Demolition contractors need to break concrete floors, walls and furnace linings where falling rubble makes it unsafe for anyone to stand or sit close. Many of these sites have no mains power. They want a diesel-powered, radio-controlled demolition robot of the 6 t class on tracks, with a hydraulic breaker on its arm. It drives in through a gateway, stands firmly, works all round itself, and brings the breaker in over rubble or under a beam. The operator stays well clear.

It works in dust, water spray and falling debris. Daily service is done on site with hand tools and a grease gun. Its electrics must be 12 V, to suit the yard's chargers and starting leads.

The maker builds heavy mobile machines. It has machining, plate work, fabrication, heat treatment, coating, electrical and hydraulic assembly, and outside suppliers of castings, forgings, mouldings and driveline units.

| Need | Target or limit |
|---|---|
| Volume | 40 a year |
| Mass with breaker | 7,500 kg at most |
| Gateway when travelling | 1.8 m wide |
| Floor taken up when working | 3.0 × 3.3 m at most |
| Reach, turning centre to tool tip | 6.0 m at least |
| Working height at tool tip | 6.5 m at least |
| Tool carried, at any reach and to any side | 750 kg |
| Breaker | 1,000 J a blow and 500 blows/min at least |
| Full turn of the upper body | 20 s at most, any number of turns |
| Travel | 2 km/h at least; 25° ramp |
| Running time at 60% mean engine load | 8 h |
| Air temperature | up to 40 °C |
| Emergency stop | ISO 13850, at the machine and from the operator |

**Design reasoning**

## What tips it over

The hardest case is a 750 kg tool at full reach over the side. I estimate 1,180 kg for the arm and linkage, and put the tool's centre 0.7 m beyond its pin. The whole machine, then about 74 kN, has its centre of gravity some 0.95 m from the slew axis. The gateway allows tracks only 0.9 m out, so tracks alone cannot hold it. It must be narrow on the move and wide at work.

## Choices that set the layout

| Question | Option | Result |
|---|---|---|
| Stance | Tracks alone | Tip: 0.95 m against 0.9 m |
| | Sliding outriggers with jacks | Two motions a corner, eight cylinders |
| | **Four legs folding up sideways** | One cylinder each; foot pins 1,195 mm out |
| Arm | Two sections of 2 m | Reach suffices, but each tool position fixes the elbow |
| | **Three sections: 1,125, 2,560, 1,400 mm** | A spare joint to pass over or under things |
| Shoulder cylinder | Pushing from below | The pin is only 117 mm above the deck |
| | **Pulling from behind** | Loses the rod's area, 22%; fits between the hoods |
| Oil to the tracks | Hoses that wind up | Must be unwound |
| | **Seven-passage rotary union with slip rings** | Endless slewing |

## Joints: what they need and what they get

The pump works at 20 MPa, with relief at 25. Needs are for the 750 kg tool with the arm at full reach: section one leaning forward as far as it goes, 51° above level, and the other two about level.

| Axis | Needs | Gets at 20 MPa |
|---|---|---|
| Shoulder, 150/70 cylinder | 67 kN m | 276 kN × 325 mm = 90 kN m |
| Second joint, 140/70 | 54 kN m | 308 kN × 243 mm = 75 kN m, at its weakest end |
| Third joint, 110/60 | 19 kN m | 190 kN × 195 mm = 37 kN m, at its weakest end |
| Tool tilt, 100/60 | 5 kN m | 101 kN × 178 mm × 270 / 414 = 11.7 kN m pulling, at its weakest end |
| Leg, 120/60 | about 41 kN at the worst foot, with the arm over a corner | 226 kN × 136 mm / 760 mm = 40 kN; 50 kN at relief |
| Slew | turn an estimated 42,000 kg m² | 13.5 kN m: full speed in 1.2 s |
| Tracks | 36 kN on 25°, with rolling drag | 2 × 6 kN m / 0.217 m = 55 kN |

A folded leg leaves its cylinder a lever of only 32 mm, but there it carries just the leg.

A counterbalance valve flanged on each barrel holds the load if a hose bursts. The slew and travel motors have spring brakes. The slew pinion has 15 teeth and the ring gear 88, module 8, on a four-point ball bearing of 940 mm.

## Steelwork that is wide only at its ends

Two leg beams stand 2,690 mm apart, joined by a spine. Spine and beams are closed boxes, because an arm out sideways twists them. Section two of the arm is a box of 230 × 170 mm in 12 mm plate. The tool and the arm beyond bend it with about 37 kN m at the cylinder lug: 37 × 10⁶ / 480,000 = 77 MPa. The short first section works hardest, at an estimated 290 MPa with the second cylinder at relief, against the 345 MPa at which S355 yields in 25 mm plate. That covers a single pull, not fatigue: the arm's welds must still be worked out for the breaker's blows, and the plate thickened where they fall short.

Pins of 50, 60 and 70 mm are locked in their forks by slit cones, and turn in greased bronze bushes; the feet rock straight on theirs.

## Getting 1,200 J from a 100 mm piston

Supply oil lifts the hammer on a lower step of 1,770 mm² against nitrogen at 23 bar. A spool then feeds the upper step of 2,180 mm². Oil alone gives 410 mm² × 18 MPa = 7.4 kN, or 0.44 kJ over the 60 mm to the tool: too little. The gas adds at least 13 kN, and 20 kN × 60 mm = 1.2 kJ. The 19.3 kg hammer strikes at 11.2 m/s, 590 times a minute on 90 L/min. Rubber buffers carry the cell in its case.

## Power, heat and fuel

A 61 kW diesel turns a 63 cm³ load-sensing pump: 150 L/min at 2,500 rpm. At 25 MPa that flow would take 62 kW, so a power regulator strokes the pump back. The cooler's air leaves by a sealed duct; 60 kW warms 1.7 m³/s by about 31 K. The engine's sway needs a gap of 16 mm between fan guard and cowl, which is too wide for finger safety. A bellows of 3 mm rubber closes it: it comes in on the cooler's cowl, and is glued to both. The mounts let the engine move 13 mm at most, which stretches the bellows' 32 mm of free rubber by some 11%. It must be tested for heat and sway on the first machine, before any is delivered. At 60% load the engine burns some 10.5 L/h, so 114 L, less some 8 L that lie below the pick-up, last about 10 h.

## Made forty times a year

No piece repeats often enough for dies or moulds, so shapes start from plate, bar and tube.

| Pieces | Material | Process and what it asks |
|---|---|---|
| Chassis, deck, legs, arm, breaker case | S355 | Laser, plasma or flame cut, folded, welded; flat blanks; pin bosses bored after welding |
| Bearing seats | S355 | Milled after welding, to centre the slew ring |
| Hoods, pods, tail, tanks | S235 | Laser cut and folded, mostly 3 mm |
| Counterweight | S235 | Cut from 100 mm plate |
| Sprockets | Wear steel, 450 HB | Laser cut |
| Barrels; rods | S355; C45 or 42CrMo4 | Turned; rods ground and chromed |
| Pistons, glands | Ductile iron | Turned |
| Pins; bushes | 42CrMo4; bronze | Turned; pins hardened and ground |
| Breaker heads, cylinder, valve block | 42CrMo4 | Machined from bar |
| Hammer, spool | 16MnCr5 | Turned, case-hardened, ground |
| Buffers, gasket | Rubber | Cut from sheet |

Engine, pump, valves, cooler, fan bellows, tracks, rollers, travel and slew drives, slew ring, union, seals, controller and radio receiver are bought.

## Hoses and the stop circuit

The hoses for breaker and tool tilt pass round the shoulder pin, where they can unwind, then run up the arm to bulkheads under a shield. Guarded loops go on to the breaker. Two relays in series cut the 12 V valve supply. The two-channel stop also unloads the pump and shuts off the fuel, and a welded relay prevents a reset.

## Assembly and service

Weld and bore the frames; build the cylinders on the bench. Fit running gear and legs, then union, slew ring and upper frame. The first two arm sections follow, then engine, tanks and electrics, then the third section, breaker, hoses and covers. Hatches with thumb screws open on battery, oil filler and radiator cap; a door in the tail's corner opens on the air cleaner.

## Check against the brief

| Target | Verdict |
|---|---|
| 40 a year | No dedicated tooling needed; the hours per machine have still to be set against the shops' capacity |
| Mass | Not shown: an estimated 7,200 kg with oil and fuel, above the 6,600 kg aimed at and only 300 kg under the limit; to be added up piece by piece before release, then weighed |
| Gateway | Met: 1,612 mm over screw heads, legs folded |
| Floor taken up | Met: 2,620 × 2,946 mm over the feet |
| Reach; height | Met: 6.95 m; 7.4 m |
| 750 kg tool | Arm cylinders: met. Tipping: missed until the lock described below is designed; margin about 1.3 sideways, to be tested |
| Breaker | 1,200 J, 590 blows/min by calculation; to be tested |
| Full turn | Met: 16 s at 22.5°/s, about 17 s with starting and stopping; endless |
| Travel | Speed met: 2.3 km/h in the slow range. 25° ramp: the pull suffices; grip and tipping to be tested |
| 8 h running | Met: about 10 h |
| 40 °C | To be tested with the engine at full load |
| ISO 13850; operator clear | Open: the stop circuit's performance level must be worked out, and stopping and radio range tested. The transmitter, with the operator's stop, isn't in the model yet and must be added |
| 12 V | Met: battery, starter, valves, controls and lights are all 12 V |
| Dust, spray, debris | Guards and seals are drawn; the 3 mm hoods' strength under falling rubble must be worked out, and sealing tested |
| Daily service | Hatches and grease nipples are drawn; reach to each with hand tools and grease gun is to be tried on the first machine |
| Over or under obstacles | The spare joint helps; clearance can't be shown until the buyer gives the obstacles' sizes |

I accept these trade-offs:
- Over a corner, one leg sees slightly more than working pressure with the heaviest tool: 41 kN × 760 / 136 / 11,310 mm² = 20.3 MPa, under the relief's 25.
- Arm speeds fall under the heaviest loads, because the regulator cuts the flow.
- The second joint stops short of full fold, to clear the front leg flaps.
- The tail passes the folded flaps with only 27 mm to spare.
- A foot can be greased only with its leg down, and the fuses lie behind a hood.
- The fan's bellows is cut, and a new one glued in, whenever the cooler comes out.

One hazard remains that I don't accept. Its remedy must be designed in before the first machine is built, and tested on it before any is delivered:
- The sideways tipping margin is thin with the heaviest tool, and with the legs up there is none. With sensors on the arm, and on the leg cylinders behind their holding valves, the controller must block arm and slewing moves past a tested limit, allow the arm out only with all four legs down, and lock them there until it is in. The model below doesn't have these sensors: their types and places, their cables along arm and legs, and the limit itself have still to be worked out.

design.py (build123d, millimetres) builds the pieces and their assembly, and ends with product, the parts list, where each made piece names the folder of its shop programs. Its other words: bodies: what moves as one, the first standing still; joins: how the copies of a body hold; joints: a tree, each at 0 in the pose drawn; stops: copies that meet at the end of a range; loops: pins that close a linkage; couples: gears, screws, belts and cables; followers: pushed along until they touch; cables: drawn only; order: each copy with the way it comes from, and how far; show: about six seconds of the product at work; digs: goes into the ground; yearly: how many are made in a year; spec: the ratings, loads, sizes and flows of such a product; drives: what moves each axis; tools: tool points with their payload. Part 1 of 6:

FILE: design.py
"""Diesel demolition robot of the 6 t class: tracks, four legs, a slewing body, a three-part arm and a breaker.

+x is the robot's left, -y is forward. Arm and leg plates lie in the XY plane of their link, with Z along the pins.
"""

import cmath
import functools
import math
from collections.abc import Callable
from contextlib import contextmanager
from dataclasses import dataclass

from build123d import *


# ---------------------------------------------------------------- sizes: joints
PIN_PLAY, END_PLAY, BUSH_PRESS, SLIP = 0.1, 0.5, 0.09, 0.4
BUSH_WALL, BUSH_FLANGE, GREASE_GROOVE = 5, 4, (4, 1)
BUSHES = {"Bush 50": (50, 46), "Bush 60": (60, 42), "Short bush 60": (60, 26), "Bush 70": (70, 60)}  # pin and length
BOSS_D, LEG_BOSS_D, HIP_HUB_D = {50: 85, 60: 110, 70: 130}, 90, 100
CAP_T, CAP_OVER, PIN_TAP_DEPTH = 8, 20, 40
CAPS = {"Pin cap 50": (50, 12), "Pin cap 60": (60, 16), "Pin cap 70": (70, 16), "Lug cap": (60, 12)}  # pin, screw
CONE_L, CONE_SLOPE, CONE_TIP, CONE_SLIT = {50: 28, 60: 28, 70: 40}, 8, 1, 3
CONE_PROUD, CONE_DRAW, CONE_PRESS = 1, 2, 0.08  # the cone stands out of its boss, can be drawn further up the pin's taper, and is turned over the bore
NIPPLE = 10  # M10 x 1, DIN 71412
NIPPLE_TURN = {"End cap 120": 50}  # degrees from the eye's crown toward its banjo
ANGLED_NIPPLES = {("Leg", "End cap 120"): 1, ("Shoulder", "Rod eye 70"): -1}  # by cylinder and eye, where a plate stands before it: which way round the pin the head points
CLEARANCE = {4: 4.5, 6: 6.6, 8: 9, 10: 11, 12: 13.5, 16: 17.5, 20: 22}
PITCH = {4: 0.7, 6: 1, 8: 1.25, 10: 1.5, 12: 1.75, 16: 2, 20: 2.5}

# ---------------------------------------------------------------- sizes: cylinders, their insides
EYE_T, FOOT_EYE_T, LUG_EYE_T = 150, 96, 60
EYES = {  # bush, width, radius, and the neck from the pin to the cap's collar or the rod
    "End cap 100": ("Bush 50", EYE_T, 48, 55), "End cap 110": ("Bush 60", EYE_T, 55, 50), "End cap 120": ("Bush 60", FOOT_EYE_T, 50, 100),
    "End cap 140": ("Bush 70", EYE_T, 62, 68), "End cap 150": ("Bush 70", EYE_T, 62, 68),
    "Rod eye 50": ("Bush 50", EYE_T, 48, 80), "Rod eye 60": ("Bush 60", EYE_T, 55, 85), "Rod eye 70": ("Bush 70", EYE_T, 62, 90), "Lug eye": ("Short bush 60", LUG_EYE_T, 50, 85)}
EYE_FOOT_OVER, EYE_STUD_L, EYE_THREAD_L, EYE_RELIEF, EYE_LOCK, EYE_LOCK_AT = 10, 42, 40, 4, (10, 20), 28
TUBE_D = {100: 120, 110: 130, 120: 140, 140: 160, 150: 175}  # by the bore
END_CAP_T, SPIGOT, PISTON_L, PISTON_NOSE, GLAND_IN, GLAND_HEAD = 20, 6, 64, 14, 54, 14
GLAND_OVER, GLAND_THREAD_L, ROD_THREAD_L, FINE_PITCH, RELIEF, ROD_RELIEF, RELIEF_R = 5, 20, 63, 2, 6, 5, 2
ROD_THREAD = {60: 42, 70: 52}  # by the rod, at both its ends
BARREL_THREAD_L, LEAD_IN, SPANNER_HOLE, PISTON_LOCK, WELD_ROOT = 26, (5, 1.4), 7, (6, 16), 1.5
PISTON_SEAL, GLAND_GROOVE, ROD_SEAL, WIPER = (22, 42, 8), (5, 11.6, 3.1), (34, 45, 6), (57, 64, 4)  # from, to, depth
GLAND_PLAY, BACK_UP_T, WIPER_MOUTH = 0.1, 1.8, 2
PISTON_COUNTERBORE, PISTON_LEAD_IN = 0.5, (2, 0.7)  # a side over the rod's thread; length and flare of its mouth
SQUEEZE, STRETCH = 1.2, 0.023  # as sold, a seal's lip stands into the face that it runs on, and a piston seal is smaller than its groove
PORT_FROM_END, CAP_FLANK, CAP_STEP, CAP_LAND, CAP_PORT_DEPTH, CAP_WAY_IN = 10.5, 3, 1, (12, 2), 30, 10  # the land stands out beyond the rod's thread, and proud of the spigot
PORT_BLOCK, PORT_BLOCK_CROWN, PORT_BLOCK_SCREWS = (84, -32, 18), {100: 6, 110: 6, 120: 8, 140: 10, 150: 10}, (68, 32, (0, -7))  # width and ends, from the port; thickness over the tube, by the bore
PIPES = {10: 12, 16: 20, 19: 25}  # the steel pipe, by the port
PIPE_UNIONS = {12: (18, 12, 24, 8, 20, 14), 20: (27, 16, 32, 10, 30, 20), 25: (27, 16, 41, 12, 40, 22)}  # by the pipe: thread, hexagon and nut
PIPE_THREADS, BANJOS = {18: 1.5, 27: 2}, {18: (28, 30, 24, 7), 27: (42, 44, 32, 9)}  # by the thread: its pitch; a banjo's eye and head, across and high
HOLDING_VALVES = {"Holding valve": (36, -98, 18, 35, 24), "Leg holding valve": (30, -56, 14, 30, 17)}  # height, back end, the pipe's height, screws' length, O-ring
HOLDING_HALF, HOLDING_FRONT, HOLDING_SCREW_IN, HOLDING_ELBOW = 43, 20, 10.5, (62, 34)
RING_CORD, RING_POCKET = 3, 2.3  # of all O-rings that lie in a face

# ---------------------------------------------------------------- sizes: undercarriage
TRACK_X, TRACK_W, BELT_T, TREAD_H, LINKS = 650, 300, 30, 18, 92
CORD = 17  # the steel cords, which keep the 52.5 pitch, lie so far from the belt's inner face
SPROCKET, IDLER, WHEEL_R, SPROCKET_TEETH, SPROCKET_T = (865, 335), (-867, 320), 200, 26, 25
ROLLER_R, ROLLER_Z, ROLLERS_Y = 85, 205, [530 - 262.5 * k for k in range(5)]
CARRIER, CARRIER_R = (35, 533), 45
FRAME_HALF, FRAME_INNER_T, FRAME_OUTER_T, FRAME_Z, FRAME_Y = 108, 20, 12, (175, 445), (-990, 615)
HUB_D, HUB_BOLTS_R, MOTOR_D, MOTOR_BOLTS_R, DRIVE_BOLTS = 226, 130, 190, 118, 12
SLIDE_H, SLIDE_PLAY, GUIDE, GUIDE_L, YOKE_BACK, ADJUSTER_L, ADJUSTER_RISE, WALL_T = 70, 1, 20, 260, 245, 400, 30, 20
RECOIL, IDLER_WAY, IDLER_STRAP_Y = 60, 55, (-900, -610)
SPINE_HALF, SPINE_T, SPINE_Z, SPINE_TOP_T, SPINE_HOSE = 200, 15, (300, 585), 20, (620, 480, 90)
FLOOR_T, FLOOR_DRAIN, WELL_DRAIN = 10, (760, 30), (300, 20)  # from the middle, and across
MOTOR_PLATE_R, MOTOR_RIB, MOTOR_RIB_R, MOTOR_RIB_ROOT = 160, (100, 12), 150, (345, 415)  # width and thickness; its heights on the cross tube
CROSS_Y, CROSS_Z, CROSS_TUBE = 330, 380, (200, 120, 10)
SKIRT_R, SKIRT_T, SEAT_T, SEAT_BORE, SEAT_RECESS, DECK_RECESS_BORE = 440, 12, 40, 660, 6, 790
BEAM_Y, BEAM_GAP, BEAM_T, BEAM_FLOOR = (-1380, 1310), 35, 20, 358
BEAM_COVER, BEAM_COVER_SCREWS, BEAM_COVER_Z = (250, 150, 5), (216, 118), 450
BEAM_TOP, BEAM_TOP_Z, BEAM_HOSE_WAY = (680, 10), 500, (40, 64)

# ---------------------------------------------------------------- sizes: legs, from the hip pin
HIP, LEG_LUG, FOOT_PIN, LEG_RANGE = (435, 432), (10, 155), (760, -330), (0, 100)
LEG_HALF, LEG_SIDE_T, LEG_BACK_T, LEG_CHAMFER = 88, 15, 8, 40
LEG_FLOOR, LEG_FLOOR_T, LEG_WINDOW = (45, 610), 8, ((230, 42), (350, 63), (400, 63), (530, 16))  # along the belly; the places and radii of its window
LEG_SLOPE, LEG_BACK_V, LEG_KNEE_U, LEG_TIP = -37, 294, 98, 832
LEG_BELLY, LEG_BOSS_FROM, LEG_BOSS_L, LUG_BOSS_L = ((48, -84), (615, -385)), 66, 37, 28
FOOT, FOOT_OUT, FOOT_EAR_T, FOOT_EAR_FROM = (280, 256, 15), 115, 12, 53
FLAP_PIN, FLAP_SLOPE, FLAP_HALF, FLAP_T, FLAP_L, FLAP_CHAMFER = (120, 660), -9, 95, 4, 605, 22

# ---------------------------------------------------------------- sizes: slew
RING_Z, RING_H, RING_STEP, RING_D, RACE_D = SPINE_Z[1] + SPINE_TOP_T + SEAT_T - SEAT_RECESS, 78, 10, 940, 820
RING_BOLTS, INNER_BOLTS_R, OUTER_BOLTS_R = 36, 385, 442
MODULE, RING_TEETH, PINION_TEETH, PINION_ANGLE, SLEW_BOLTS_R, SLEW_PILOT = 8, 88, 15, 25, 112, 170
UNION_D, UNION_BOLTS_R, ROTOR_D, ROTOR_FLATS, ROTOR_PORTS_R, ROTOR_FLOAT = 160, 100, 144, 130, 48, 1
UNION_PLATE, UNION_PLATE_SCREWS, UNION_GASKET_T, UNION_GASKET_SET, UNION_WAY_D = (176, 220, 10), (110, 180), 3, 2.5, 156
SPOUT_THREAD, SPOUT_ANGLE, SPOUT_GAP = 14, -45, 3
PILOT_PLAY, BOLT_WAY_D, BOLT_WAY_ANGLE, RING_SINK = 0.1, 38, -30, 17
CLAMP_D, SEAT_CLAMPS_R, DECK_RING_CLAMPS_R, ADAPTER_CLAMPS_R = 9, 432, 483, 150  # holes that hold the rings down for milling
RING_NIPPLES, RING_NIPPLE_ANGLE, RING_NIPPLE_Z = 4, 20, 48

# ---------------------------------------------------------------- sizes: body
DECK_Z, DECK_T, DECK_RING_T, DECK_FRONT, TONGUE = 748, 30, 25, -670, (300, -790)
DECK_TOP = DECK_Z + DECK_T
BODY_HALF, CHANNEL_HALF, ROOF_Z, SHOULDER_R, SKIN = 800, 324, 1730, 150, 3
HOOD_FRONT, HOOD_REAR, CREST_Y, POD_TOP = -725, 771, -90, 1494
POD_LINE = [(-828, DECK_Z), (-910, 861), (-910, 1244), (HOOD_FRONT, POD_TOP)]
POD_BACK, POD_T, POD_SIDE_T, POD_FLOOR_Y, POD_SCREW_Y, POD_SCREW_SPAN = -672, 4, 8, (-835, -622), -645, 300
SLOPE_SCREWS_X, SLOPE_SCREW_UP = (-170, 170), 30  # from the pod's middle, and up the slope
GRILLE, GRILLE_PITCH, GRILLE_D, GRILLE_Z = (7, 6), (61, 52), 32, 1062
LAMP_WINDOW, LAMP_Y, SHELF_Z = (205, 225), -740, 1275
WINDOW, VENT = (-545, -228, 1333, 1490), [(-608, 891), (392, 913), (392, 1038), (-608, 1050)]
HOOP_T, MID_HOOP, REAR_HOOP = 12, (200, 260), (725, 825)
DECK_SCREWS_Y, POD_SCREWS_Z, HOOP_SCREWS_Z, ROOF_SCREWS_X, TOP_SCREW_X = (-590, -30, 520), (947, 1302), (979, 1265, 1555), 150, 420
TAIL_Y, TAIL_HALF, TAIL_TOP, TAIL_SCREWS_X, LUNETTE_SCREWS_X = 1100, 480, 1580, (-420, -140, 140, 420), (-560, 0, 560)
WEIGHT, WEIGHT_Y, WEIGHT_SCREWS_X = (940, 600, 100), 995, (-400, -260, 260, 400)
LOUVRE_H, LOUVRE_PITCH, OUTLET_Z, INLETS_Z, OUTLET_Y = 26, 40, (850, 1530), (1400, 1530), (500, 700)
HATCH, HATCH_WAY, HATCH_SCREWS, CLINCH_D = (290, 250, 2), (260, 200), 226, 8.75
SIDE_HATCH, TOP_HATCHES, TAIL_HATCH = (-530, 1220), ((490, 80), (490, 590)), (0, 964)  # over the battery; oil filler and return filter; radiator cap; engine
DOOR_WAY, DOOR_Z, DOOR_LAP, DOOR_LOUVRES = (310, 740), 1180, 28, (-340, 341)  # in the tail's right corner, before air cleaner and water separator
TOWER_HALF, TOWER_T, TOWER_TUBE_D = 95, 25, 140

# ---------------------------------------------------------------- sizes: under the covers
ENGINE, ENGINE_FEET, MOUNT_H = (-60, 740, 1060), (540, 370), 60
BELL_FACE, BELL_D, BELL_BOLTS_R, ADAPTER_T, PUMP_PILOT, PUMP_BOLTS = -370, 405, 190.5, 20, 127, 181  # SAE 4 housing, SAE C pump flange
BELL_PILOT, ADAPTER_SPIGOT, COUPLING_D, COUPLING_SINK, SPLINE = 361.95, 5, 280, 6, (14, 27, 31.2)  # SAE J617; SAE C spline: teeth, root, tip
COOLER, COOLER_FEET, COOLER_FACE, CORE = (420, 720), (250, 380), 70, (440, 110, 710)
COWL, COWL_NECK, COWL_HOLE_D, SWAY = 480, (-140, -100), 456, 16  # SWAY: the least room round the engine, which its mounts' snubbers let move 13 at most
FAN_GUARD_T, FAN_GUARD_DEPTH, FAN_GUARD_SLOT, FAN_GUARD_PITCH = 2, 65, 8, 11
FAN_BELLOWS = (50, 82, 3, 10)  # from and to, from the guard's face; thickness, and the width glued to the cowl
DUCT_Y, DUCT_TOP, DUCT_GAP, DUCT_SCREWS, SUMP_PLUG = (470, 1080), 1552, 14, (400, 670), (-190, 0, -255)
OIL_TANK, FUEL_TANK = (375, 775, -390, 390, 1485), (-775, -363, -580, 440, 1120)  # x, x, y, y, top: 180 L of oil and 114 L of fuel, with air over them
DRAIN_BOSS, DRAIN_WAY_D, FILLER_H, FILLER_WAY_D = (32, 16), 50, 590, 130
TANK_Z, TANK_T, TANK_PLATE_T, TANK_EAR, TANK_FEET_X, PAD_H = 820, 3, 6, 36, 110, 20
VALVE_X, VALVE_Y, VALVE_Z, VALVE_PITCH, VALVE_BOLTS, STAND_T = -160, 112, 1040, 46, (454, 120), 12
SECTIONS = ["slew", "shoulder", "breaker", "tilt", "jib", "elbow", "legs", "left track", "right track"]  # from the rear
FILTER_AT, SEPARATOR_AT, BATTERY_AT, BATTERY = (-570, 560), (-545, 915), (550, -525), (350, 170, 220)
BOX_AT, BOX, BOX_WALL, BOX_FEET = (-640, -370), (200, 400, 400), 2, (120, 300)
BUTTONS = {"Stop button": (95, 260), "Key switch": (95, 205), "Start button": (-130, 215)}  # on the door, from the middle of its lower edge
DISPLAY_AT, DOOR_SCREWS, BOARD, BOARD_SCREWS, BOARD_Z, CONTROLLER_Z = (-30, 280), 370, (160, 100, 1.6), (148, 88), 320, 155
TERMINALS = {"Battery": -62, "Key": -50, "Controller": -38, "Stop loop": -26, "Valves": 20, "Feedback": 35, "Lights": 50}  # their first pins, along the board's lower edge
SAFETY_RELAY, SAFETY_RELAY_AT, SAFETY_RELAY_SCREWS = (45, 100, 90), (135, 305), 116
RECEIVER_AT, RECEIVER_SCREWS = (-300, 1300), 170
SILENCER_AT, SILENCER_FEET, SILENCER_RISE, INLET_X, BEACON_AT = (80, 600), (380, 190), 100, 120, (-290, 748)

# ---------------------------------------------------------------- sizes: arm; points are (forward, up) in the link's frame
SHOULDER = (660, 895)
ARM_1, ARM_2, ARM_3 = 1125, 2560, 1400
RISE_1, RISE_2, RISE_3 = 121, 36, -47.5
SHOULDER_RANGE, ELBOW_RANGE, JIB_RANGE, TILT_RANGE = (-70, 4), (-36, 50), (-25, 78), (-62, 83)
RAM_1_BASE, RAM_1_ROD = (-455, 1020), (430, 60)  # on the tower and on arm 1
RAM_2_BASE, RAM_2_ROD = (650, 15), (1172, -192)  # on arms 1 and 2
RAM_3_BASE, RAM_3_ROD = (1410, -224), (356, -153)  # on arms 2 and 3
RAM_4_BASE, RAM_4_ROD = (78, 228), (329, 61)  # on arm 3 and on the rocker
ROCKER_PIVOT, ROCKER, LINK, BRACKET_PIN = (1256, 12), 440, 340, (306, -105)
ARM_1_HALF, EAR_T, ROOT_HALF, MAIN_BOSS_L, LONG_BOSS_L, RAM_BOSS_L = 150, 25, 141, 70, 100, 50
ARM_1_TIES, ARM_1_TIE, ARM_1_FACE = ((235, -15), (890, 100)), (120, 80, 12), ((300, -58), (520, -30))
RIB_HALF, RIB_T, RIB_RIM = 92, 20, 20
ARM_1_BACK, ARM_1_BACK_U, RIB_BACK = 245, (400, 840), 235  # the back of the sides and of the ribs, between the hoods
ARM_2_HALF, ARM_2_V, ARM_2_END, BOX_T, DOUBLER_T, LUG_HALF, LUG_T = 115, (-92, 78), 2400, 12, 20, 85, 20
ARM_2_WEBS, WING, WING_HALF, BULKHEAD_U, HOSE_GUIDE_U = (90, 1150, 1500, 2380), (1850, 2210), 270, 1860, 380
BIG_HOSE_AT, THIN_HOSE_AT, GREASE_LINE_AT = (50, -25), (45, 30), (82, 0)  # out from the side, and above the axis
ARM_3_HALF, ARM_3_V, ARM_3_FROM, ARM_3_KINK, CHEEK_T, NOSE_R = 88, (-85, 88), 110, 1190, 20, 58
TOOL_EAR, TOOL_BOSS_L, GUARD_BOSS_L, ROCKER_BOSS_L, LINK_BAR = 95, 50, 35, 65, (84, 90)
GUARD_T, GUARD_CHAMFER = 4, 25
BARREL_GUARD, ROD_GUARD = (75, 70, 60, 790), (87, 81, -500, -62)  # half width, top, from, to
SADDLE_T, SADDLE_SCREWS, BARREL_SADDLES, ROD_SADDLE_L, ROD_SADDLE_Z = 20, 72, (230, 620), 35, -87
ARM_3_PAD, ARM_3_PAD_U = (130, 150, 10), 880

# ---------------------------------------------------------------- sizes: breaker, z up from the top of its flange, x forward
BREAKER_AT, FLANGE, FLANGE_T, FLANGE_BOLTS = (158, -218), (475, 430), 25, (415, 370)
CASE_HALF, CASE_T, CASE_FRONT_T, CASE_FRONT, CASE_SEAM, CASE_BOTTOM, COLLAR_T = 110, 15, 10, 112, 42, -792, 80
CASE_BACK = [(-152, -FLANGE_T), (-152, -413), (-112, -468), (-112, CASE_BOTTOM)]
PORT_AT, PORT_STAY, PORT_BOSS_T, PORT_BOSS_TOP = (-32, -214), (CASE_SEAM, -158), 70, -140
CASE_LUG, KEEPER_D, SPARE_HOLE = (-123, -685), 12, 12
CELL, TIE_AT, TIE_D = 170, 64, 20  # the power cell and all that follows
BACK_HEAD_Z, BLOCK_Z, FRONT_HEAD_Z, CELL_BOTTOM, NOSE_Z = -44, -185, -465, -770, -915
BUFFER_T, PAD, PADS_Z, SIDE_PAD_X, REAR_PAD_Z = 25, (70, 130), (-560, -115), -12, -352
LAND_D, LOWER_D, UPPER_D, RETAINER_D, RETAINER_HEAD_D, GALLERY_D, CHAMBER_D, BLOW = 100, 88, 85, 112, 130, 120, 124, 80
HAMMER_Z, LAND_Z, HAMMER_WAIST, RETAINER_Z, HAMMER_TOP, CHAMBER_TOP = -550, (-425, -300), (-371, -318, 3), -220, -165, -64
GALLERIES = {"supply": (-419, -380), "signal": (-355, -347), "return": (-316, -306), "upper": (-250, -224)}
VALVE_BLOCK, VALVE_BLOCK_Z, SPOOL_Y, PASSAGE_Y, VALVE_SCREWS_Y, VALVE_SCREWS_Z = (45, 120), (-415, -125), 20, -22, 46, (-197, -300, -403)
VALVE_PORTS = {"supply": (PASSAGE_Y, -394, 28), "signal": (SPOOL_Y, -351, 6), "return": (SPOOL_Y, -311, 14), "upper": (SPOOL_Y, -237, 18)}  # y, z, d
SPOOL_HEAD_D, SPOOL_D, SPOOL_TAIL_D, SPOOL_WAIST_D, SPOOL_NOSE, SPOOL_BORE, SPOOL_LIFT = 33.5, 30, 24, 12, (18, 8), 6, 18
ACCUMULATOR_Z, ACCUMULATOR_NECK, ACCUMULATOR_SCREWS, ACCUMULATOR_SEAT = -220, (120, 124, 25), (96, 100), 32
CELL_LIFT, CELL_PLAY = 14, 6  # the room that the case leaves it, upward and every other way
TOOL_D, TOOL_Z, TOOL_LIFT, TOOL_PIN, TOOL_PIN_Y, TOOL_PIN_Z = 100, (-1405, -575), 35, (22, 60), 50, -676
TOOL_PIN_L, PIN_WAY, DRIFT_WAY = 194, (24, 78), (16, 78)
TOOL_HEAD, NOSE_D, NOSE_FILLET, BUSH_PIN = (84, 22), 150, 4, (12, 160, -745)
UPPER_BUSH_D, UPPER_BUSH_Z, LOWER_BUSH_D, LOWER_BUSH_Z = 120, (-640, -550), 124, (-932, -712)


# ================================================================ drawing helpers
class Round(tuple):
    """A corner of an outline that wraps round a centre: Round(x, y, radius)."""

    def __new__(cls, x, y, radius):
        return super().__new__(cls, (x, y, radius))


def polar(radius, angle):
    return cmath.rect(radius, math.radians(angle))


def pair(point):
    return (point.real, point.imag)


def tangents(corners):
    """The straight runs between the corners of an anticlockwise outline."""
    circles = [(complex(c[0], c[1]), c[2] if isinstance(c, Round) else 0) for c in corners]
    runs = []
    for (a, ra), (b, rb) in zip(circles, circles[1:] + circles[:1]):
        out = -1j * (b - a) / abs(b - a) * cmath.exp(1j * math.asin((ra - rb) / abs(b - a)))
        runs.append([a + ra * out, b + rb * out])
    return runs


def outline(*corners):
    """A sketch from its corners: (x, y) is sharp, (x, y, r) has a fillet, Round(x, y, r) wraps round a pin."""
    runs, arcs = tangents(corners), []
    ways = [(b - a) / abs(b - a) for a, b in runs]
    for k, corner in enumerate(corners):
        if len(corner) == 3:
            turn, radius = cmath.phase(ways[k] / ways[k - 1]), corner[2]
            if isinstance(corner, Round):
                turn %= math.tau
            else:
                runs[k - 1][1] -= ways[k - 1] * radius * math.tan(abs(turn) / 2)
                runs[k][0] += ways[k] * radius * math.tan(abs(turn) / 2)
            spoke = -1j * ways[k - 1] * math.copysign(radius, turn)
            arcs.append((runs[k - 1][1], runs[k - 1][1] - spoke + spoke * cmath.exp(0.5j * turn), runs[k][0]))
    with BuildSketch() as sketch:
        with BuildLine():
            for a, b in runs:
                if abs(b - a) > 1e-6:
                    Line(pair(a), pair(b))
            for arc in arcs:
                ThreePointArc(*map(pair, arc))
        make_face()
    return sketch.sketch


def oblong(x0, x1, y0, y1, radius=0):
    return [(x, y, radius) if radius else (x, y) for x, y in ((x0, y0), (x1, y0), (x1, y1), (x0, y1))]


def centred(width, height, radius=0):
    return oblong(-width / 2, width / 2, -height / 2, height / 2, radius)


def mirrored(half):
    """The whole of an outline whose right half is given from the bottom up."""
    return [*half, *(Round(-c[0], *c[1:]) if isinstance(c, Round) else (-c[0], *c[1:]) for c in half[::-1])]


def ring_of(radius, count, start=0):
    return [pair(polar(radius, start + 360 * k / count)) for k in range(count)]


def grid(dx, dy, centre=(0, 0)):
    return [(centre[0] + i * dx / 2, centre[1] + j * dy / 2) for i in (-1, 1) for j in (-1, 1)]


def sized(spots, d):
    return [(x, y, d) for x, y in spots]


def plate(t, shape, holes=(), windows=()):
    """A flat piece on the XY plane. shape: its corners, or a diameter; holes: (x, y, d); windows: corners."""
    with BuildPart() as part:
        with BuildSketch():
            add(outline(*shape)) if isinstance(shape, list) else Circle(shape / 2)
            for d in {hole[2] for hole in holes}:
                with Locations(*[hole[:2] for hole in holes if hole[2] == d]):
                    Circle(d / 2, mode=Mode.SUBTRACT)
            for window in windows:
                add(outline(*window), mode=Mode.SUBTRACT)
        extrude(amount=t)
    return part.part


def beside(line, t):
    """The line that runs t to the left of another."""
    spots = [complex(*p) for p in line]
    ways = [(b - a) / abs(b - a) for a, b in zip(spots, spots[1:])]
    return [pair(p + 2j * t * (a + b) / abs(a + b) ** 2) for p, a, b in zip(spots, ways[:1] + ways, ways + ways[-1:])]


def strip(line, t, radius):
    """The section of a folded sheet that lies to the left of a line, with one inner bend radius."""
    spots, other = [complex(*p) for p in line], beside(line, t)
    left = [((b - a).conjugate() * (c - b)).imag > 0 for a, b, c in zip(spots, spots[1:], spots[2:])]
    first = [(*p, radius + t * turn) for p, turn in zip(line[1:], left)]
    second = [(*p, radius + t * (not turn)) for p, turn in zip(other[1:], left)]
    return outline(line[0], *first, line[-1], other[-1], *second[::-1], other[0])


def folded(line, t, radius, z0, z1):
    """A folded sheet whose section lies in XY, from z0 to z1."""
    with BuildPart() as part:
        with BuildSketch(Plane.XY.offset(z0)):
            add(strip(line, t, radius))
        extrude(amount=z1 - z0)
    return part.part


def folded_and_trimmed(line, t, radius, z0, z1, cut):
    """The same, cut off by a slanted plane; its edge stays square to the sheet, as the laser leaves it."""
    with BuildLine() as skin:
        FilletPolyline(*[(*p, z0) for p in line], radius=radius + t)
    leaves = []
    for edge in skin.wire().edges():
        face = Face.extrude(edge, (0, 0, z1 - z0))
        inward = 1 if face.normal_at(edge @ 0.5).dot(Vector(0, 0, 1).cross(edge % 0.5)) > 0 else -1
        leaves.append(Solid.thicken(face.split(cut, Keep.BOTTOM).face(), inward * t))
    with BuildPart() as part:
        add(leaves)
    return part.part


def hat(half, top, chamfer, bottom):
    """The outside of a channel with a chamfered back, open downward."""
    return mirrored([(half, bottom), (half, top - chamfer), (half - chamfer, top)])


def turned(*profile):
    """A round piece about Z from its half section: (radius, z), or (radius, z, fillet)."""
    with BuildPart() as part:
        with BuildSketch(Plane.XZ):
            add(outline(*profile))
        revolve(axis=Axis.Z)
    return part.part


def sleeve(bore, d, z0, z1, edge=1):
    """A plain ring, chamfered at all four edges."""
    r, R = bore / 2, d / 2
    return turned((r, z0 + edge), (r + edge, z0), (R - edge, z0), (R, z0 + edge), (R, z1 - edge), (R - edge, z1), (r + edge, z1), (r, z1 - edge))


def groove(radius, size, way=-1):
    """The four corners of a seal groove in a round face."""
    z0, z1, depth = size
    return [(radius, z0), (radius + way * depth, z0), (radius + way * depth, z1), (radius, z1)]


def tube(section, length):
    """A length of rectangular hollow section along Z, about its middle."""
    w, h, wall = section
    with BuildPart() as part:
        with BuildSketch():
            RectangleRounded(w, h, 2 * wall)
            RectangleRounded(w - 2 * wall, h - 2 * wall, wall, mode=Mode.SUBTRACT)
        extrude(amount=length / 2, both=True)
    return part.part


def block(x0, x1, y0, y1, z0, z1, radius=0, mode=Mode.ADD):
    """A feature of the piece being built: a box, its upright edges rounded."""
    add(plate(z1 - z0, oblong(x0, x1, y0, y1, radius)).moved(Pos(0, 0, z0)), mode=mode)


def peg(at, way, d, length, sides=0, mode=Mode.ADD):
    """A feature of the piece being built: a round boss, or a prism d across its flats."""
    with BuildPart() as feature:
        with BuildSketch(Plane(at, z_dir=way)):
            RegularPolygon(d / 2, sides, major_radius=False) if sides else Circle(d / 2)
        extrude(amount=length)
    add(feature.part, mode=mode)


def drill(holes):
    """Features of the piece being built: holes as (mouth, direction, d, depth)."""
    add([Solid.make_cylinder(d / 2, depth, Plane(at, z_dir=way)) for at, way, d, depth in holes], mode=Mode.SUBTRACT)


def drilled(shape, holes, pointed=()):
    """pointed: the diameters whose holes end in the drill's cone."""
    with BuildPart() as part:
        add(shape)
        drill(holes)
        for at, way, d, depth in (hole for hole in holes if hole[2] in pointed):
            add(Solid.make_cone(d / 2, 0, 0.3 * d, Plane(at, z_dir=way).offset(depth)), mode=Mode.SUBTRACT)
    return part.part


def cut_through(corners, plane, depth):
    """A feature of the piece being built: a cut-out along a plane's normal, depth to each side."""
    add(plate(2 * depth, corners).moved(plane.location * Pos(0, 0, -depth)), mode=Mode.SUBTRACT)


X, Y, Z, BACK_X, BACK_Y, DOWN = (1, 0, 0), (0, 1, 0), (0, 0, 1), (-1, 0, 0), (0, -1, 0), (0, 0, -1)


# ================================================================ the linkage, worked out
def on_link(origin, angle, point):
    return complex(*origin) + complex(*point) * polar(1, angle)


ELBOW = pair(on_link(SHOULDER, RISE_1, (ARM_1, 0)))
JIB = pair(on_link(ELBOW, RISE_2, (ARM_2, 0)))
WRIST = pair(on_link(JIB, RISE_3, (ARM_3, 0)))
ROCKER_AT = pair(on_link(JIB, RISE_3, ROCKER_PIVOT))


def rocker_angle(tilt=0):
    """The rocker's direction when the tool has tilted so far."""
    span = on_link(WRIST, tilt, BRACKET_PIN) - complex(*ROCKER_AT)
    return math.degrees(cmath.phase(span) + math.acos((ROCKER**2 + abs(span) ** 2 - LINK**2) / (2 * ROCKER * abs(span))))


@dataclass(frozen=True)
class Ram:
    """A double-acting cylinder between two pins; side: its ports and valve lie on the left of its axis (1) or on the right (-1)."""

    name: str
    bore: int
    rod: int
    rod_eye: str
    ends: Callable  # the two pins, for an angle of its joint
    span: tuple  # that joint's range
    port: int
    side: int = 1

    @property
    def base(self):
        return self.ends(0)[0]

    @property
    def tip(self):
        return self.ends(0)[1]

    def length_at(self, angle):
        return abs(self.ends(angle)[1] - self.ends(angle)[0])

    def travel(self, angle):
        """How far the rod comes out to turn its joint so far."""
        return round(self.length_at(angle) - self.length, 1)

    @property
    def length(self):
        return self.length_at(0)

    @property
    def angles(self):
        """Of its joint, closed and opened."""
        return sorted(self.span, key=self.length_at)

    @property
    def closed(self):
        return math.floor(self.length_at(self.angles[0]))

    @property
    def stroke(self):
        return math.ceil(self.length_at(self.angles[1])) - self.closed

    @property
    def tube_length(self):
        return SPIGOT + PISTON_L + self.stroke + GLAND_IN

    @property
    def eyes(self):
        return (f"End cap {self.bore}", self.rod_eye)

    @property
    def necks(self):
        return [EYES[eye][3] for eye in self.eyes]

    @property
    def rod_length(self):
        """Between its shoulders."""
        return self.closed - sum(self.necks) - END_CAP_T - SPIGOT - PISTON_L

    @property
    def port_height(self):
        """Of the barrel's one port, above the foot of the tube."""
        return self.tube_length - GLAND_IN - PORT_FROM_END

    @property
    def valve(self):
        return "Leg holding valve" if self.port == min(PIPES) else "Holding valve"

    @property
    def valve_seat(self):
        """From the axis."""
        return TUBE_D[self.bore] / 2 + PORT_BLOCK_CROWN[self.bore]

    @property
    def pipe_thread(self):
        return PIPE_UNIONS[PIPES[self.port]][0]

    @property
    def banjo_at(self):
        """Its seat on the end cap, from the axis and from the pin: in line with the valve's coupling, and clear of the collar."""
        d, height, *_ = BANJOS[self.pipe_thread]
        return (self.valve_seat + HOLDING_VALVES[self.valve][2] - height / 2, self.necks[0] - d / 2 - 1)


RAM_1 = Ram("Shoulder", 150, 70, "Rod eye 70", lambda a: (complex(*RAM_1_BASE), on_link(SHOULDER, RISE_1 + a, RAM_1_ROD)), SHOULDER_RANGE, 19)
RAM_2 = Ram("Elbow", 140, 70, "Rod eye 70", lambda a: (on_link(SHOULDER, RISE_1, RAM_2_BASE), on_link(ELBOW, RISE_2 + a, RAM_2_ROD)), ELBOW_RANGE, 19)
RAM_3 = Ram("Jib", 110, 60, "Rod eye 60", lambda a: (on_link(ELBOW, RISE_2, RAM_3_BASE), on_link(JIB, RISE_3 + a, RAM_3_ROD)), JIB_RANGE, 16)
RAM_4 = Ram("Tilt", 100, 60, "Rod eye 50", lambda a: (on_link(JIB, RISE_3, RAM_4_BASE), on_link(ROCKER_AT, rocker_angle(a), RAM_4_ROD)), TILT_RANGE, 16, -1)
RAM_LEG = Ram("Leg", 120, 60, "Lug eye", lambda a: (on_link((0, 0), a, FOOT_PIN), complex(*LEG_LUG)), LEG_RANGE, 10)
RAMS = (RAM_1, RAM_2, RAM_3, RAM_4, RAM_LEG)

EYE_SIDE, LUG_SIDE, MAIN_BOSS_FROM = (half + BUSH_FLANGE + END_PLAY for half in (EYE_T / 2, LUG_EYE_T / 2, ROOT_HALF))  # where the bosses beside an eye or hub begin
JIB_HALF, TOOL_HALF, HIP_HALF = (ear - BUSH_FLANGE - END_PLAY for ear in (ARM_2_HALF, TOOL_EAR, LEG_BOSS_FROM))
PINS = {  # its cap, and the span over its bosses
    "Main pin": ("Pin cap 70", 2 * (MAIN_BOSS_FROM + MAIN_BOSS_L)),
    "Jib pin": ("Pin cap 70", 2 * (ARM_2_HALF + MAIN_BOSS_L)),
    "Long ram pin": ("Pin cap 70", 2 * (EYE_SIDE + LONG_BOSS_L)),
    "Big ram pin": ("Pin cap 70", 2 * (EYE_SIDE + RAM_BOSS_L)),
    "Ram pin": ("Pin cap 60", 2 * (EYE_SIDE + RAM_BOSS_L)),
    "Leg pin": ("Pin cap 60", 2 * (LEG_BOSS_FROM + LEG_BOSS_L)),
    "Lug pin": ("Lug cap", 2 * (LUG_SIDE + LUG_BOSS_L)),
    "Guard pin": ("Pin cap 50", 2 * (EYE_SIDE + GUARD_BOSS_L + 7)),
    "Linkage pin": ("Pin cap 50", 2 * (TOOL_EAR + TOOL_BOSS_L)),
    "Rocker pin": ("Pin cap 50", 2 * (EYE_SIDE + ROCKER_BOSS_L)),
}
BOSSES = {"Main boss": (70, BOSS_D[70], MAIN_BOSS_L), "Long boss": (70, BOSS_D[70], LONG_BOSS_L), "Big ram boss": (70, BOSS_D[70], RAM_BOSS_L),  # pin, outside, length
          "Ram boss": (60, BOSS_D[60], RAM_BOSS_L), "Leg boss": (60, LEG_BOSS_D, LEG_BOSS_L), "Lug boss": (60, LEG_BOSS_D, LUG_BOSS_L),
          "Guard boss": (50, BOSS_D[50], GUARD_BOSS_L), "Linkage boss": (50, BOSS_D[50], TOOL_BOSS_L), "Rocker boss": (50, BOSS_D[50], ROCKER_BOSS_L)}
HUBS = {"Tower hub": (70, TOWER_TUBE_D, ROOT_HALF), "Elbow hub": (70, BOSS_D[70], ROOT_HALF), "Jib hub": (70, BOSS_D[70], JIB_HALF),
        "Hip hub": (60, HIP_HUB_D, HIP_HALF), "Linkage hub": (50, BOSS_D[50], TOOL_HALF)}  # pin, outside, half length
SEAT = {d: size + SLIP for d, size in BOSS_D.items()}  # the hole that a plate has for a boss or hub


# ================================================================ pins, bosses and bushes
# Every pin is an expander pin: each cap's screw draws a slit cone up the pin's tapered end and spreads it in the boss.
# The pin is so locked to its fork without play, and turns only in the greased bushes.
def taper_radius(d, z):
    """Of a pin's end, z from the outer face of its boss."""
    return d / 2 - CONE_TIP - (z + CONE_L[d] - CONE_PROUD) / CONE_SLOPE


def make_pin(name):
    """Hardened through to 45 HRC, it yields at 1250 MPa; at the relief pressure the cylinders bend it with 430 MPa at most."""
    (d, screw), face = CAPS[PINS[name][0]], PINS[name][1] / 2
    start, tip = CONE_PROUD - CONE_L[d] - CONE_DRAW, -CONE_DRAW
    end = [(0, tip - PIN_TAP_DEPTH), (screw / 2, tip - PIN_TAP_DEPTH), (screw / 2, tip), (taper_radius(d, tip), tip), (taper_radius(d, start), start), ((d - PIN_PLAY) / 2, start - 1)]
    return turned(*[(radius, -face - z) for radius, z in end], *[(radius, face + z) for radius, z in end[::-1]])


def turned_cone(d):
    tip, r = CONE_PROUD - CONE_L[d], (d + CONE_PRESS) / 2
    return turned((taper_radius(d, tip), tip), (d / 2 - 0.3, tip), (r, tip + 1), (r, CONE_PROUD), (taper_radius(d, CONE_PROUD), CONE_PROUD))


def make_pin_cone(d):
    """A taper press fit: it springs into the boss's bore, and the cap's screw drives it tight."""
    with BuildPart() as part:
        add(turned_cone(d))
        block(0, d, -CONE_SLIT / 2, CONE_SLIT / 2, -CONE_L[d], CONE_PROUD, mode=Mode.SUBTRACT)
    return part.part


def make_pin_cap(name):
    """It bears on the cone alone. The M12 screws are countersunk, so that legs and rockers pass over them."""
    d, screw = CAPS[name]
    r, hole = (d + CAP_OVER) / 2, CLEARANCE[screw] / 2
    mouth = [(13.45, CAP_T), (hole, CAP_T - 13.45 + hole)] if screw == 12 else [(hole, CAP_T)]
    return turned((hole, 0), (r, 0), (r, CAP_T - 2), (r - 2, CAP_T), *mouth)


def make_boss(name):
    """It is welded in with stock in its bore, and then bored in line with its fellow."""
    d, outside, length = BOSSES[name]
    return sleeve(d, outside, 0, length)


def make_hub(name):
    """A tube with a bush seat at each end and a grease chamber between them."""
    d, outside, half = HUBS[name]
    seat, depth = d / 2 + BUSH_WALL, BUSHES[f"Bush {d}"][1] + 2
    end = [(d / 2 + 2, half - depth), (seat, half - depth), (seat, half - 1), (seat + 1, half), (outside / 2 - 1, half), (outside / 2, half - 1)]
    return drilled(turned(*[(r, -z) for r, z in end], *end[::-1]), [((outside / 2, 0, 0), BACK_X, NIPPLE, outside / 2)])


def make_bush(name):
    """Its bore closes to size when it is pressed in; a groove keeps grease half way along it."""
    (d, length), (wide, deep) = BUSHES[name], GREASE_GROOVE
    r, seat, rim = (d + BUSH_PRESS) / 2, d / 2 + BUSH_WALL + BUSH_PRESS / 2, d / 2 + 13
    return turned((r, 1 - length), (r + 1, -length), (seat - 1, -length), (seat, 2 - length), (seat, 0), (rim, 0), (rim, BUSH_FLANGE), (r + 1, BUSH_FLANGE), (r, BUSH_FLANGE - 1),
                  *groove(r, (-length / 2, wide - length / 2, deep), 1)[::-1])


# ================================================================ cylinders
def eye_pin(name):
    return BUSHES[EYES[name][0]][0]


def eye_nipple(name):
    """The hole of its grease nipple, between the bushes."""
    (_, t, radius, _), out = EYES[name], 1j * polar(1, NIPPLE_TURN.get(name, 0))
    return ((*pair(radius * out), t / 2), (*pair(-out), 0), NIPPLE, radius)


def eye_blank(name, corners):
    """As wide as its fork, with a bush at each end."""
    shape = plate(EYES[name][1], corners, [(0, 0, eye_pin(name) + 2 * BUSH_WALL)])
    return drilled(shape, [eye_nipple(name)])


def rod_eye_outline(ram, stock=0):
    (_, _, radius, neck), foot = EYES[ram.eyes[1]], ram.rod / 2 + EYE_FOOT_OVER
    return [(-foot + stock, -neck - stock), (foot - stock, -neck - stock), (radius, radius - foot - neck), Round(0, 0, radius), (-radius, radius - foot - neck)]


def eye_socket(ram):
    """The half section of the thread that takes the rod, and of its relief."""
    r, depth = ROD_THREAD[ram.rod] / 2, EYE_THREAD_L + EYE_RELIEF
    return [(0, 0), (r, 0), *groove(r, (EYE_THREAD_L, depth, 0.5), 1)[:3], (0, depth)]


def eye_lock(ram):
    """The hole of the set screw that locks the eye on the rod."""
    _, t, radius, neck = EYES[ram.eyes[1]]
    return ((radius, EYE_LOCK_AT - neck, t / 2), BACK_X, EYE_LOCK[0], radius)


def make_rod_eye(ram):
    """It is screwed tight against the rod's shoulder."""
    _, t, _, neck = EYES[ram.eyes[1]]
    with BuildPart() as part:
        add(eye_blank(ram.eyes[1], rod_eye_outline(ram)))
        add(turned(*eye_socket(ram)).moved(Plane((0, -neck, t / 2), z_dir=Y).location), mode=Mode.SUBTRACT)
        drill([eye_lock(ram)])
    return part.part


def end_cap_outline(ram):
    """The eye, widened to the collar; its flank toward -X carries the banjo."""
    (_, _, radius, neck), (seat, at), back = EYES[ram.eyes[0]], ram.banjo_at, TUBE_D[ram.bore] / 2 + CAP_FLANK
    return [(-seat, neck - 2 * at + 2), (-seat, -neck), (back, -neck), (back, 12 - neck), Round(0, 0, radius)]


def end_cap_collar(ram):
    """The half section of collar, spigot and the land on which the piston stops."""
    r, spigot, land, top = TUBE_D[ram.bore] / 2, ram.bore / 2 - 0.1, ROD_THREAD[ram.rod] / 2 + CAP_LAND[0], END_CAP_T + SPIGOT
    return [(0, 0), (r, 0), (r, END_CAP_T), (spigot, END_CAP_T), (spigot, top - CAP_LAND[1] - 1), (spigot - 1, top - CAP_LAND[1]), (land, top - CAP_LAND[1]), (land, top), (0, top)]


def end_cap_holes(ram):
    """The banjo's thread, and the oil way that slants from the spigot's face to its bottom, well inside the weld's root."""
    (_, t, _, neck), (seat, at) = EYES[ram.eyes[0]], ram.banjo_at
    mouth, end = Vector(CAP_WAY_IN + (ram.port - ram.bore) / 2, -neck - END_CAP_T - SPIGOT, t / 2), Vector(CAP_PORT_DEPTH - seat - ram.port / 2 + 1, -at, t / 2)
    way = (end - mouth).normalized()
    return [((-seat, -at, t / 2), X, ram.pipe_thread, CAP_PORT_DEPTH), (mouth - 3 * way, way, ram.port, round((end - mouth).length))]


def make_end_cap(ram):
    """Eye and cap are one piece, so that no weld but the barrel's carries the cylinder's pull."""
    _, t, _, neck = EYES[ram.eyes[0]]
    with BuildPart() as part:
        add(eye_blank(ram.eyes[0], end_cap_outline(ram)))
        add(turned(*end_cap_collar(ram)).moved(Plane((0, -neck, t / 2), z_dir=BACK_Y).location))
        for z in (-t, t):
            block(-t, t, -neck - CAP_STEP, 0, z, z + t, mode=Mode.SUBTRACT)
    return drilled(part.part, end_cap_holes(ram), pointed=[ram.port])


def make_barrel(ram):
    """It is welded to its cap through the whole wall; behind the thread a cone of 16 degrees leads the seals into the bore."""
    r, R, thread, top = ram.bore / 2, TUBE_D[ram.bore] / 2, (ram.bore + GLAND_OVER) / 2, ram.tube_length
    run, (cone, flare) = top - BARREL_THREAD_L, LEAD_IN
    shape = turned((r, 0), (r + WELD_ROOT, 0), (R, R - r - WELD_ROOT), (R, top - 1), (R - 1, top), (thread, top), *groove(thread, (run, run - RELIEF, 0.5), 1)[:3],
                   (r + flare, run - RELIEF), (r, run - RELIEF - cone))
    return drilled(shape, [((0, R, ram.port_height), BACK_Y, ram.port, R)])


def make_gland(bore, rod):
    """Its outer groove takes an O-ring and a back-up ring; the wiper's housing is open, to ISO 6195."""
    r, land, thread, R, top = rod / 2 + 0.1, (bore - GLAND_PLAY) / 2, (bore + GLAND_OVER) / 2, TUBE_D[bore] / 2, GLAND_IN + GLAND_HEAD
    start, mouth = GLAND_IN - RELIEF - GLAND_THREAD_L, r + WIPER_MOUTH
    shape = turned((r, 1), (r + 1, 0), (land - 0.6, 0), (land, 2), *groove(land, GLAND_GROOVE), (land, start - 2.6), (thread, start), (thread, GLAND_IN - RELIEF),
                   (land, GLAND_IN - RELIEF), (land, GLAND_IN), (R, GLAND_IN), (R, top - 2), (R - 2, top), (mouth, top), (mouth, WIPER[1]), *groove(r, WIPER, 1)[2::-1],
                   *groove(r, ROD_SEAL, 1)[::-1])
    return drilled(shape, [((s * (R - 12), 0, top), DOWN, SPANNER_HOLE, 9) for s in (1, -1)])


def lock_seat(rod):
    """Where the head of the set screw lies that locks the piston on the rod's thread."""
    return (ROD_THREAD[rod] / 2 + PISTON_LOCK[1], 0, PISTON_NOSE / 2)


def make_piston(bore, rod):
    """Its counterbore takes the O-ring that lies in the rod's thread relief; a cone of 19 degrees, its edges polished round, leads the ring in."""
    r, nose, hole, foot = bore / 2 - 0.1, bore / 2 - 12, ROD_THREAD[rod] / 2, lock_seat(rod)[0] + 2
    seat, (cone, flare) = hole + PISTON_COUNTERBORE, PISTON_LEAD_IN
    shape = turned((hole, 0), (foot, 0), (foot, PISTON_NOSE), (r - 1, PISTON_NOSE), (r, PISTON_NOSE + 2), *groove(r, PISTON_SEAL), (r, PISTON_L - PISTON_NOSE - 2),
                   (r - 1, PISTON_L - PISTON_NOSE), (nose, PISTON_L - PISTON_NOSE), (nose, PISTON_L), (seat + flare, PISTON_L), (seat, PISTON_L - cone),
                   (seat, PISTON_L - ROD_RELIEF), (hole, PISTON_L - ROD_RELIEF))
    return drilled(shape, [((foot, 0, PISTON_NOSE / 2), BACK_X, PISTON_LOCK[0], foot), *(((0, s * (hole + foot) / 2, 0), Z, SPANNER_HOLE, 9) for s in (1, -1))])


def make_rod(ram):
    """Piston and eye are screwed on; the relief before each shoulder is fully rounded."""
    r, thread, top = (ram.rod - PIN_PLAY) / 2, ROD_THREAD[ram.rod] / 2, ram.rod_length

    def stud(length):
        return [(thread - RELIEF_R, 0, RELIEF_R), (thread - RELIEF_R, ROD_RELIEF, RELIEF_R), (thread, ROD_RELIEF), (thread, length - 2), (thread - 2, length), (0, length)]

    return turned(*[(x, -z, *fillet) for x, z, *fillet in stud(ROD_THREAD_L)[::-1]], (r - 1.5, 0), (r, 4), (r, top - 0.5), (r - 0.5, top),
                  *[(x, top + z, *fillet) for x, z, *fillet in stud(EYE_STUD_L)])


def make_port_block(ram):
    """Coped to the tube, and welded to it all round and in its own hole; it is then faced, and the port drilled through both."""
    (w, back, front), R, seat = PORT_BLOCK, TUBE_D[ram.bore] / 2, ram.valve_seat
    with BuildPart() as part:
        with BuildSketch(Plane.XY.offset(back)):
            add(outline(*oblong(-w / 2, w / 2, R / 2, seat)))
            Circle(R, mode=Mode.SUBTRACT)
        extrude(amount=front - back)
        drill([((x, seat, z), BACK_Y, d, seat) for x, z, d in [(0, 0, ram.port), *sized(grid(*PORT_BLOCK_SCREWS), 8)]])
    return part.part

def holding_valve_tap(ram):
    """For the pipe's coupling."""
    _, back, pipe, *_ = HOLDING_VALVES[ram.valve]
    return [((0, pipe, back), Z, ram.pipe_thread, PIPE_UNIONS[PIPES[ram.port]][1] + 4)]


def make_holding_valve(ram):
    """Two counterbalance cartridges in one body, each opened through a pilot drilling from the other's hose. Y points away from the barrel, out of its port."""
    (h, back, _, screw, ring), (out, elbow) = HOLDING_VALVES[ram.valve], HOLDING_ELBOW
    with BuildPart() as part:
        block(-HOLDING_HALF, HOLDING_HALF, 0, h, back, HOLDING_FRONT, 3)
        for s in (1, -1):
            peg((s * HOLDING_HALF, h / 2, -43), (s, 0, 0), h - 10, h / 2, sides=6)
            if ram.valve == "Holding valve":
                peg((s * HOLDING_HALF, h / 2, back + elbow / 2), (s, 0, 0), elbow, out + elbow / 2 - HOLDING_HALF, sides=4)
        fittings(ram.valve)
        drill([((x, h, z), BACK_Y, d, depth) for x, z in grid(*PORT_BLOCK_SCREWS) for d, depth in ((CLEARANCE[8], h), (15, h + HOLDING_SCREW_IN - screw))])
        drill([*holding_valve_tap(ram), ((0, 0, 0), Y, ring - 5, h / 2), ((0, 0, 0), Y, ring + 2 * RING_CORD, RING_POCKET)])
    return part.part


def banjo_reach(pipe):
    """From its bolt to the end of the pipe's nut."""
    thread, *_, nut = PIPE_UNIONS[pipe]
    return BANJOS[thread][0] / 2 + 6 + nut


def make_banjo(pipe):
    """Its hollow bolt turns in its eye, so that it can be screwed down with the pipe on it. The pipe leaves along X."""
    thread, deep, _, _, nut, nut_length = PIPE_UNIONS[pipe]
    d, height, across, head = BANJOS[thread]
    with BuildPart() as part:
        peg((0, 0, 0), DOWN, thread, deep)
        peg((0, 0, 0), Z, d, height)
        peg((0, 0, height), Z, across, head, sides=6)
        peg((0, 0, height / 2), X, pipe + 6, banjo_reach(pipe))
        peg((banjo_reach(pipe), 0, height / 2), BACK_X, nut, nut_length)
    return part.part


def make_seal(seat, face, size):
    """Its back lies on the bottom of the groove, its lip presses on the sliding face."""
    z0, z1, lip = size[0] + 0.5, size[1] - 0.5, face / 2 + math.copysign(SQUEEZE, face - seat)
    flank = (z1 - z0) / 3
    return turned((seat / 2, z0), (lip, z0 + flank), (lip, z1 - flank), (seat / 2, z1))


def make_piston_seal(bore):
    return make_seal(round((bore - 0.2 - 2 * PISTON_SEAL[2]) * (1 - STRETCH), 1), bore, PISTON_SEAL)


def make_rod_seal(rod):
    return make_seal(rod + 0.2 + 2 * ROD_SEAL[2], rod - PIN_PLAY, ROD_SEAL)


def make_wiper(rod):
    """Its scraping lip stands out of the gland."""
    r, seat, z0, z1, tip = rod / 2, rod / 2 + 0.1 + WIPER[2], WIPER[0] + 0.5, WIPER[1] - 0.5, GLAND_IN + GLAND_HEAD + 0.5
    return turned((r + 0.5, z0), (seat, z0), (seat, z1), (r + WIPER_MOUTH, z1), (r + 0.6, tip), (r - 0.8, tip), (r + 0.5, z1 - 2))


def make_back_up_ring(bore):
    return make_ring(bore - GLAND_PLAY - 2 * GLAND_GROOVE[2], bore, BACK_UP_T)


def o_ring(bore, cord):
    return f"O ring {bore:g}x{cord:g}"


def make_o_ring(bore, cord):
    with BuildPart() as part:
        Torus((bore + cord) / 2, cord / 2)
    return part.part


def make_fitting(thread, deep, across, height, tail, tail_length):
    """A bought part that screws into a port: thread, hexagon and tail."""
    with BuildPart() as part:
        peg((0, 0, 0), DOWN, thread, deep)
        peg((0, 0, 0), Z, across, height, sides=6)
        if tail:
            peg((0, 0, height), Z, tail, tail_length)
    return part.part


def make_angled_nipple():
    """DIN 71412 form C; its head points along X."""
    with BuildPart() as part:
        peg((0, 0, 0), DOWN, NIPPLE, 5.5)
        block(-5.5, 5.5, -5.5, 5.5, 0, 12.5)
        peg((0, 0, 8), X, 6.5, 14)
    return part.part


def make_plug(thread, deep, key, collar=0, height=0):
    """A screw plug with a hexagon socket."""
    with BuildPart() as part:
        peg((0, 0, 0), DOWN, thread, deep)
        if collar:
            peg((0, 0, 0), Z, collar, height)
        peg((0, 0, height), DOWN, key, 0.5 * key + 1, sides=6, mode=Mode.SUBTRACT)
    return part.part


def make_ring(bore, d, length):
    return turned(*oblong(bore / 2, d / 2, 0, length))


HOSE_END_TAPS = [((0, 0, 0), Z, 24, 20)]


def make_hose_end():
    """A swivel nut and a crimped ferrule."""
    with BuildPart() as part:
        peg((0, 0, 0), Z, 34, 26, sides=6)
        peg((0, 0, 0), Z, 24, 40)
        peg((0, 0, 36), Z, 40, 70)
        drill(HOSE_END_TAPS)
    return part.part


# ================================================================ screws and nuts; all are set with thread-locking compound
HEXAGON = {6: (10, 4), 8: (13, 5.3), 10: (16, 6.4), 12: (18, 7.5), 16: (24, 10), 20: (30, 12.5)}  # across flats, head
SOCKET = {4: (7, 3), 6: (10, 5), 8: (13, 6), 10: (16, 8), 12: (18, 10), 16: (24, 14)}  # head, key
NUT = {8: 6.8, 10: 8.4, 12: 10.8, 20: 18}
STANDARD = {"Bolt": "ISO4017", "Cap screw": "ISO4762", "Sunk screw": "ISO10642", "Set screw": "ISO4026"}


def make_screw(kind, d, length):
    with BuildPart() as part:
        peg((0, 0, 0), DOWN, d, length)
        if kind == "Bolt":
            peg((0, 0, 0), Z, *HEXAGON[d], sides=6)
        elif kind == "Cap screw":
            peg((0, 0, 0), Z, SOCKET[d][0], d)
            peg((0, 0, d), DOWN, SOCKET[d][1], 0.55 * d, sides=6, mode=Mode.SUBTRACT)
        else:
            if kind == "Sunk screw":
                add(turned((0, -0.62 * d), (d / 2, -0.62 * d), (1.12 * d, 0), (0, 0)))
            peg((0, 0, 0), DOWN, 8 if kind == "Sunk screw" else d / 2, 0.39 * d, sides=6, mode=Mode.SUBTRACT)
    return part.part


def make_thumb_screw():
    return turned((0, -12), (3, -12), (3, 0), (12, 0), (12, 5), (0, 5))


def make_clinch_nut():
    return turned((3, -0.9), (4.35, -0.9), (4.35, 0), (5.5, 0), (5.5, 4), (3, 4))


def make_nut(d, across=None, height=None):
    with BuildPart() as part:
        peg((0, 0, 0), Z, across or HEXAGON[d][0], height or NUT[d], sides=6)
        Hole(d / 2)
    return part.part


# ================================================================ chassis; side plates lie in (y, z)
SPINE_Y = (BEAM_Y[0] + BEAM_GAP + BEAM_T, BEAM_Y[1] - BEAM_GAP - BEAM_T)
SPINE_KINK, SPINE_INSIDE = 800, SPINE_HALF - SPINE_T
SKIRT_ANGLE = math.degrees(math.acos(SPINE_HALF / (SKIRT_R - SKIRT_T)))
SKIRT_FOOT = CROSS_Z + CROSS_TUBE[1] / 2
SPINE_FOOT = [(SPINE_Y[0], BEAM_FLOOR), (-SPINE_KINK, SPINE_Z[0]), (SPINE_KINK, SPINE_Z[0]), (SPINE_Y[1], BEAM_FLOOR)]


def make_chassis_side():
    (y0, y1), top, (w, h, wall) = SPINE_Y, SPINE_Z[1], CROSS_TUBE
    tubes = [oblong(y - (w + SLIP) / 2, y + (w + SLIP) / 2, CROSS_Z - (h + SLIP) / 2, CROSS_Z + (h + SLIP) / 2, 2 * wall) for y in (-CROSS_Y, CROSS_Y)]
    return plate(SPINE_T, [*SPINE_FOOT, (y1, top), (y0, top)], [SPINE_HOSE], tubes)


def make_chassis_floor():
    """It runs from beam to beam, so that the spine is a closed box against the legs' roll torque. Its section lies in (y, z)."""
    drains = [((s * FLOOR_DRAIN[0], SPINE_Z[0], 0), Y, FLOOR_DRAIN[1], FLOOR_T) for s in (1, -1)]
    return drilled(folded(SPINE_FOOT, FLOOR_T, 25, -SPINE_INSIDE, SPINE_INSIDE), [((0, SPINE_Z[0], 0), Y, 240, FLOOR_T), *drains])


def make_chassis_top():
    """Two holes beside the spine drain the slew gear's well."""
    with BuildPart() as part:
        with BuildSketch():
            add(outline(*oblong(-SPINE_HALF, SPINE_HALF, *SPINE_Y)))
            Circle(RING_D / 2)
            Circle(UNION_D / 2 + 1, mode=Mode.SUBTRACT)
            with Locations(*ring_of(UNION_BOLTS_R, 4, 45)):
                Circle(12 / 2, mode=Mode.SUBTRACT)
            with Locations(*ring_of(WELL_DRAIN[0], 2)):
                Circle(WELL_DRAIN[1] / 2, mode=Mode.SUBTRACT)
        extrude(amount=SPINE_TOP_T)
    return part.part


def make_cross_tube():
    return tube(CROSS_TUBE, 2 * (TRACK_X - FRAME_HALF - FRAME_INNER_T))


def make_ring_skirt():
    """A rolled arc that carries the ring seat where it overhangs the spine."""
    with BuildPart() as part:
        with BuildSketch(Plane.XZ.rotated((0, 0, -SKIRT_ANGLE))):
            add(outline(*oblong(SKIRT_R - SKIRT_T, SKIRT_R, 0, SPINE_Z[1] - SKIRT_FOOT)))
        revolve(axis=Axis.Z, revolution_arc=2 * SKIRT_ANGLE)
    return part.part


def blank_ring_seat():
    return plate(SEAT_T, RING_D - 30, [(0, 0, SEAT_BORE), *sized(ring_of(INNER_BOLTS_R, RING_BOLTS), 16), *sized(ring_of(SEAT_CLAMPS_R, 4, 45), CLAMP_D)])


def make_ring_seat():
    """Its recess is milled flat after welding, and centres the bearing's inner ring."""
    return drilled(blank_ring_seat(), [((0, 0, SEAT_T), DOWN, RACE_D + PILOT_PLAY, SEAT_RECESS)])


ROLLER_HOLES = [(y, ROLLER_Z, CLEARANCE[16]) for y in ROLLERS_Y]
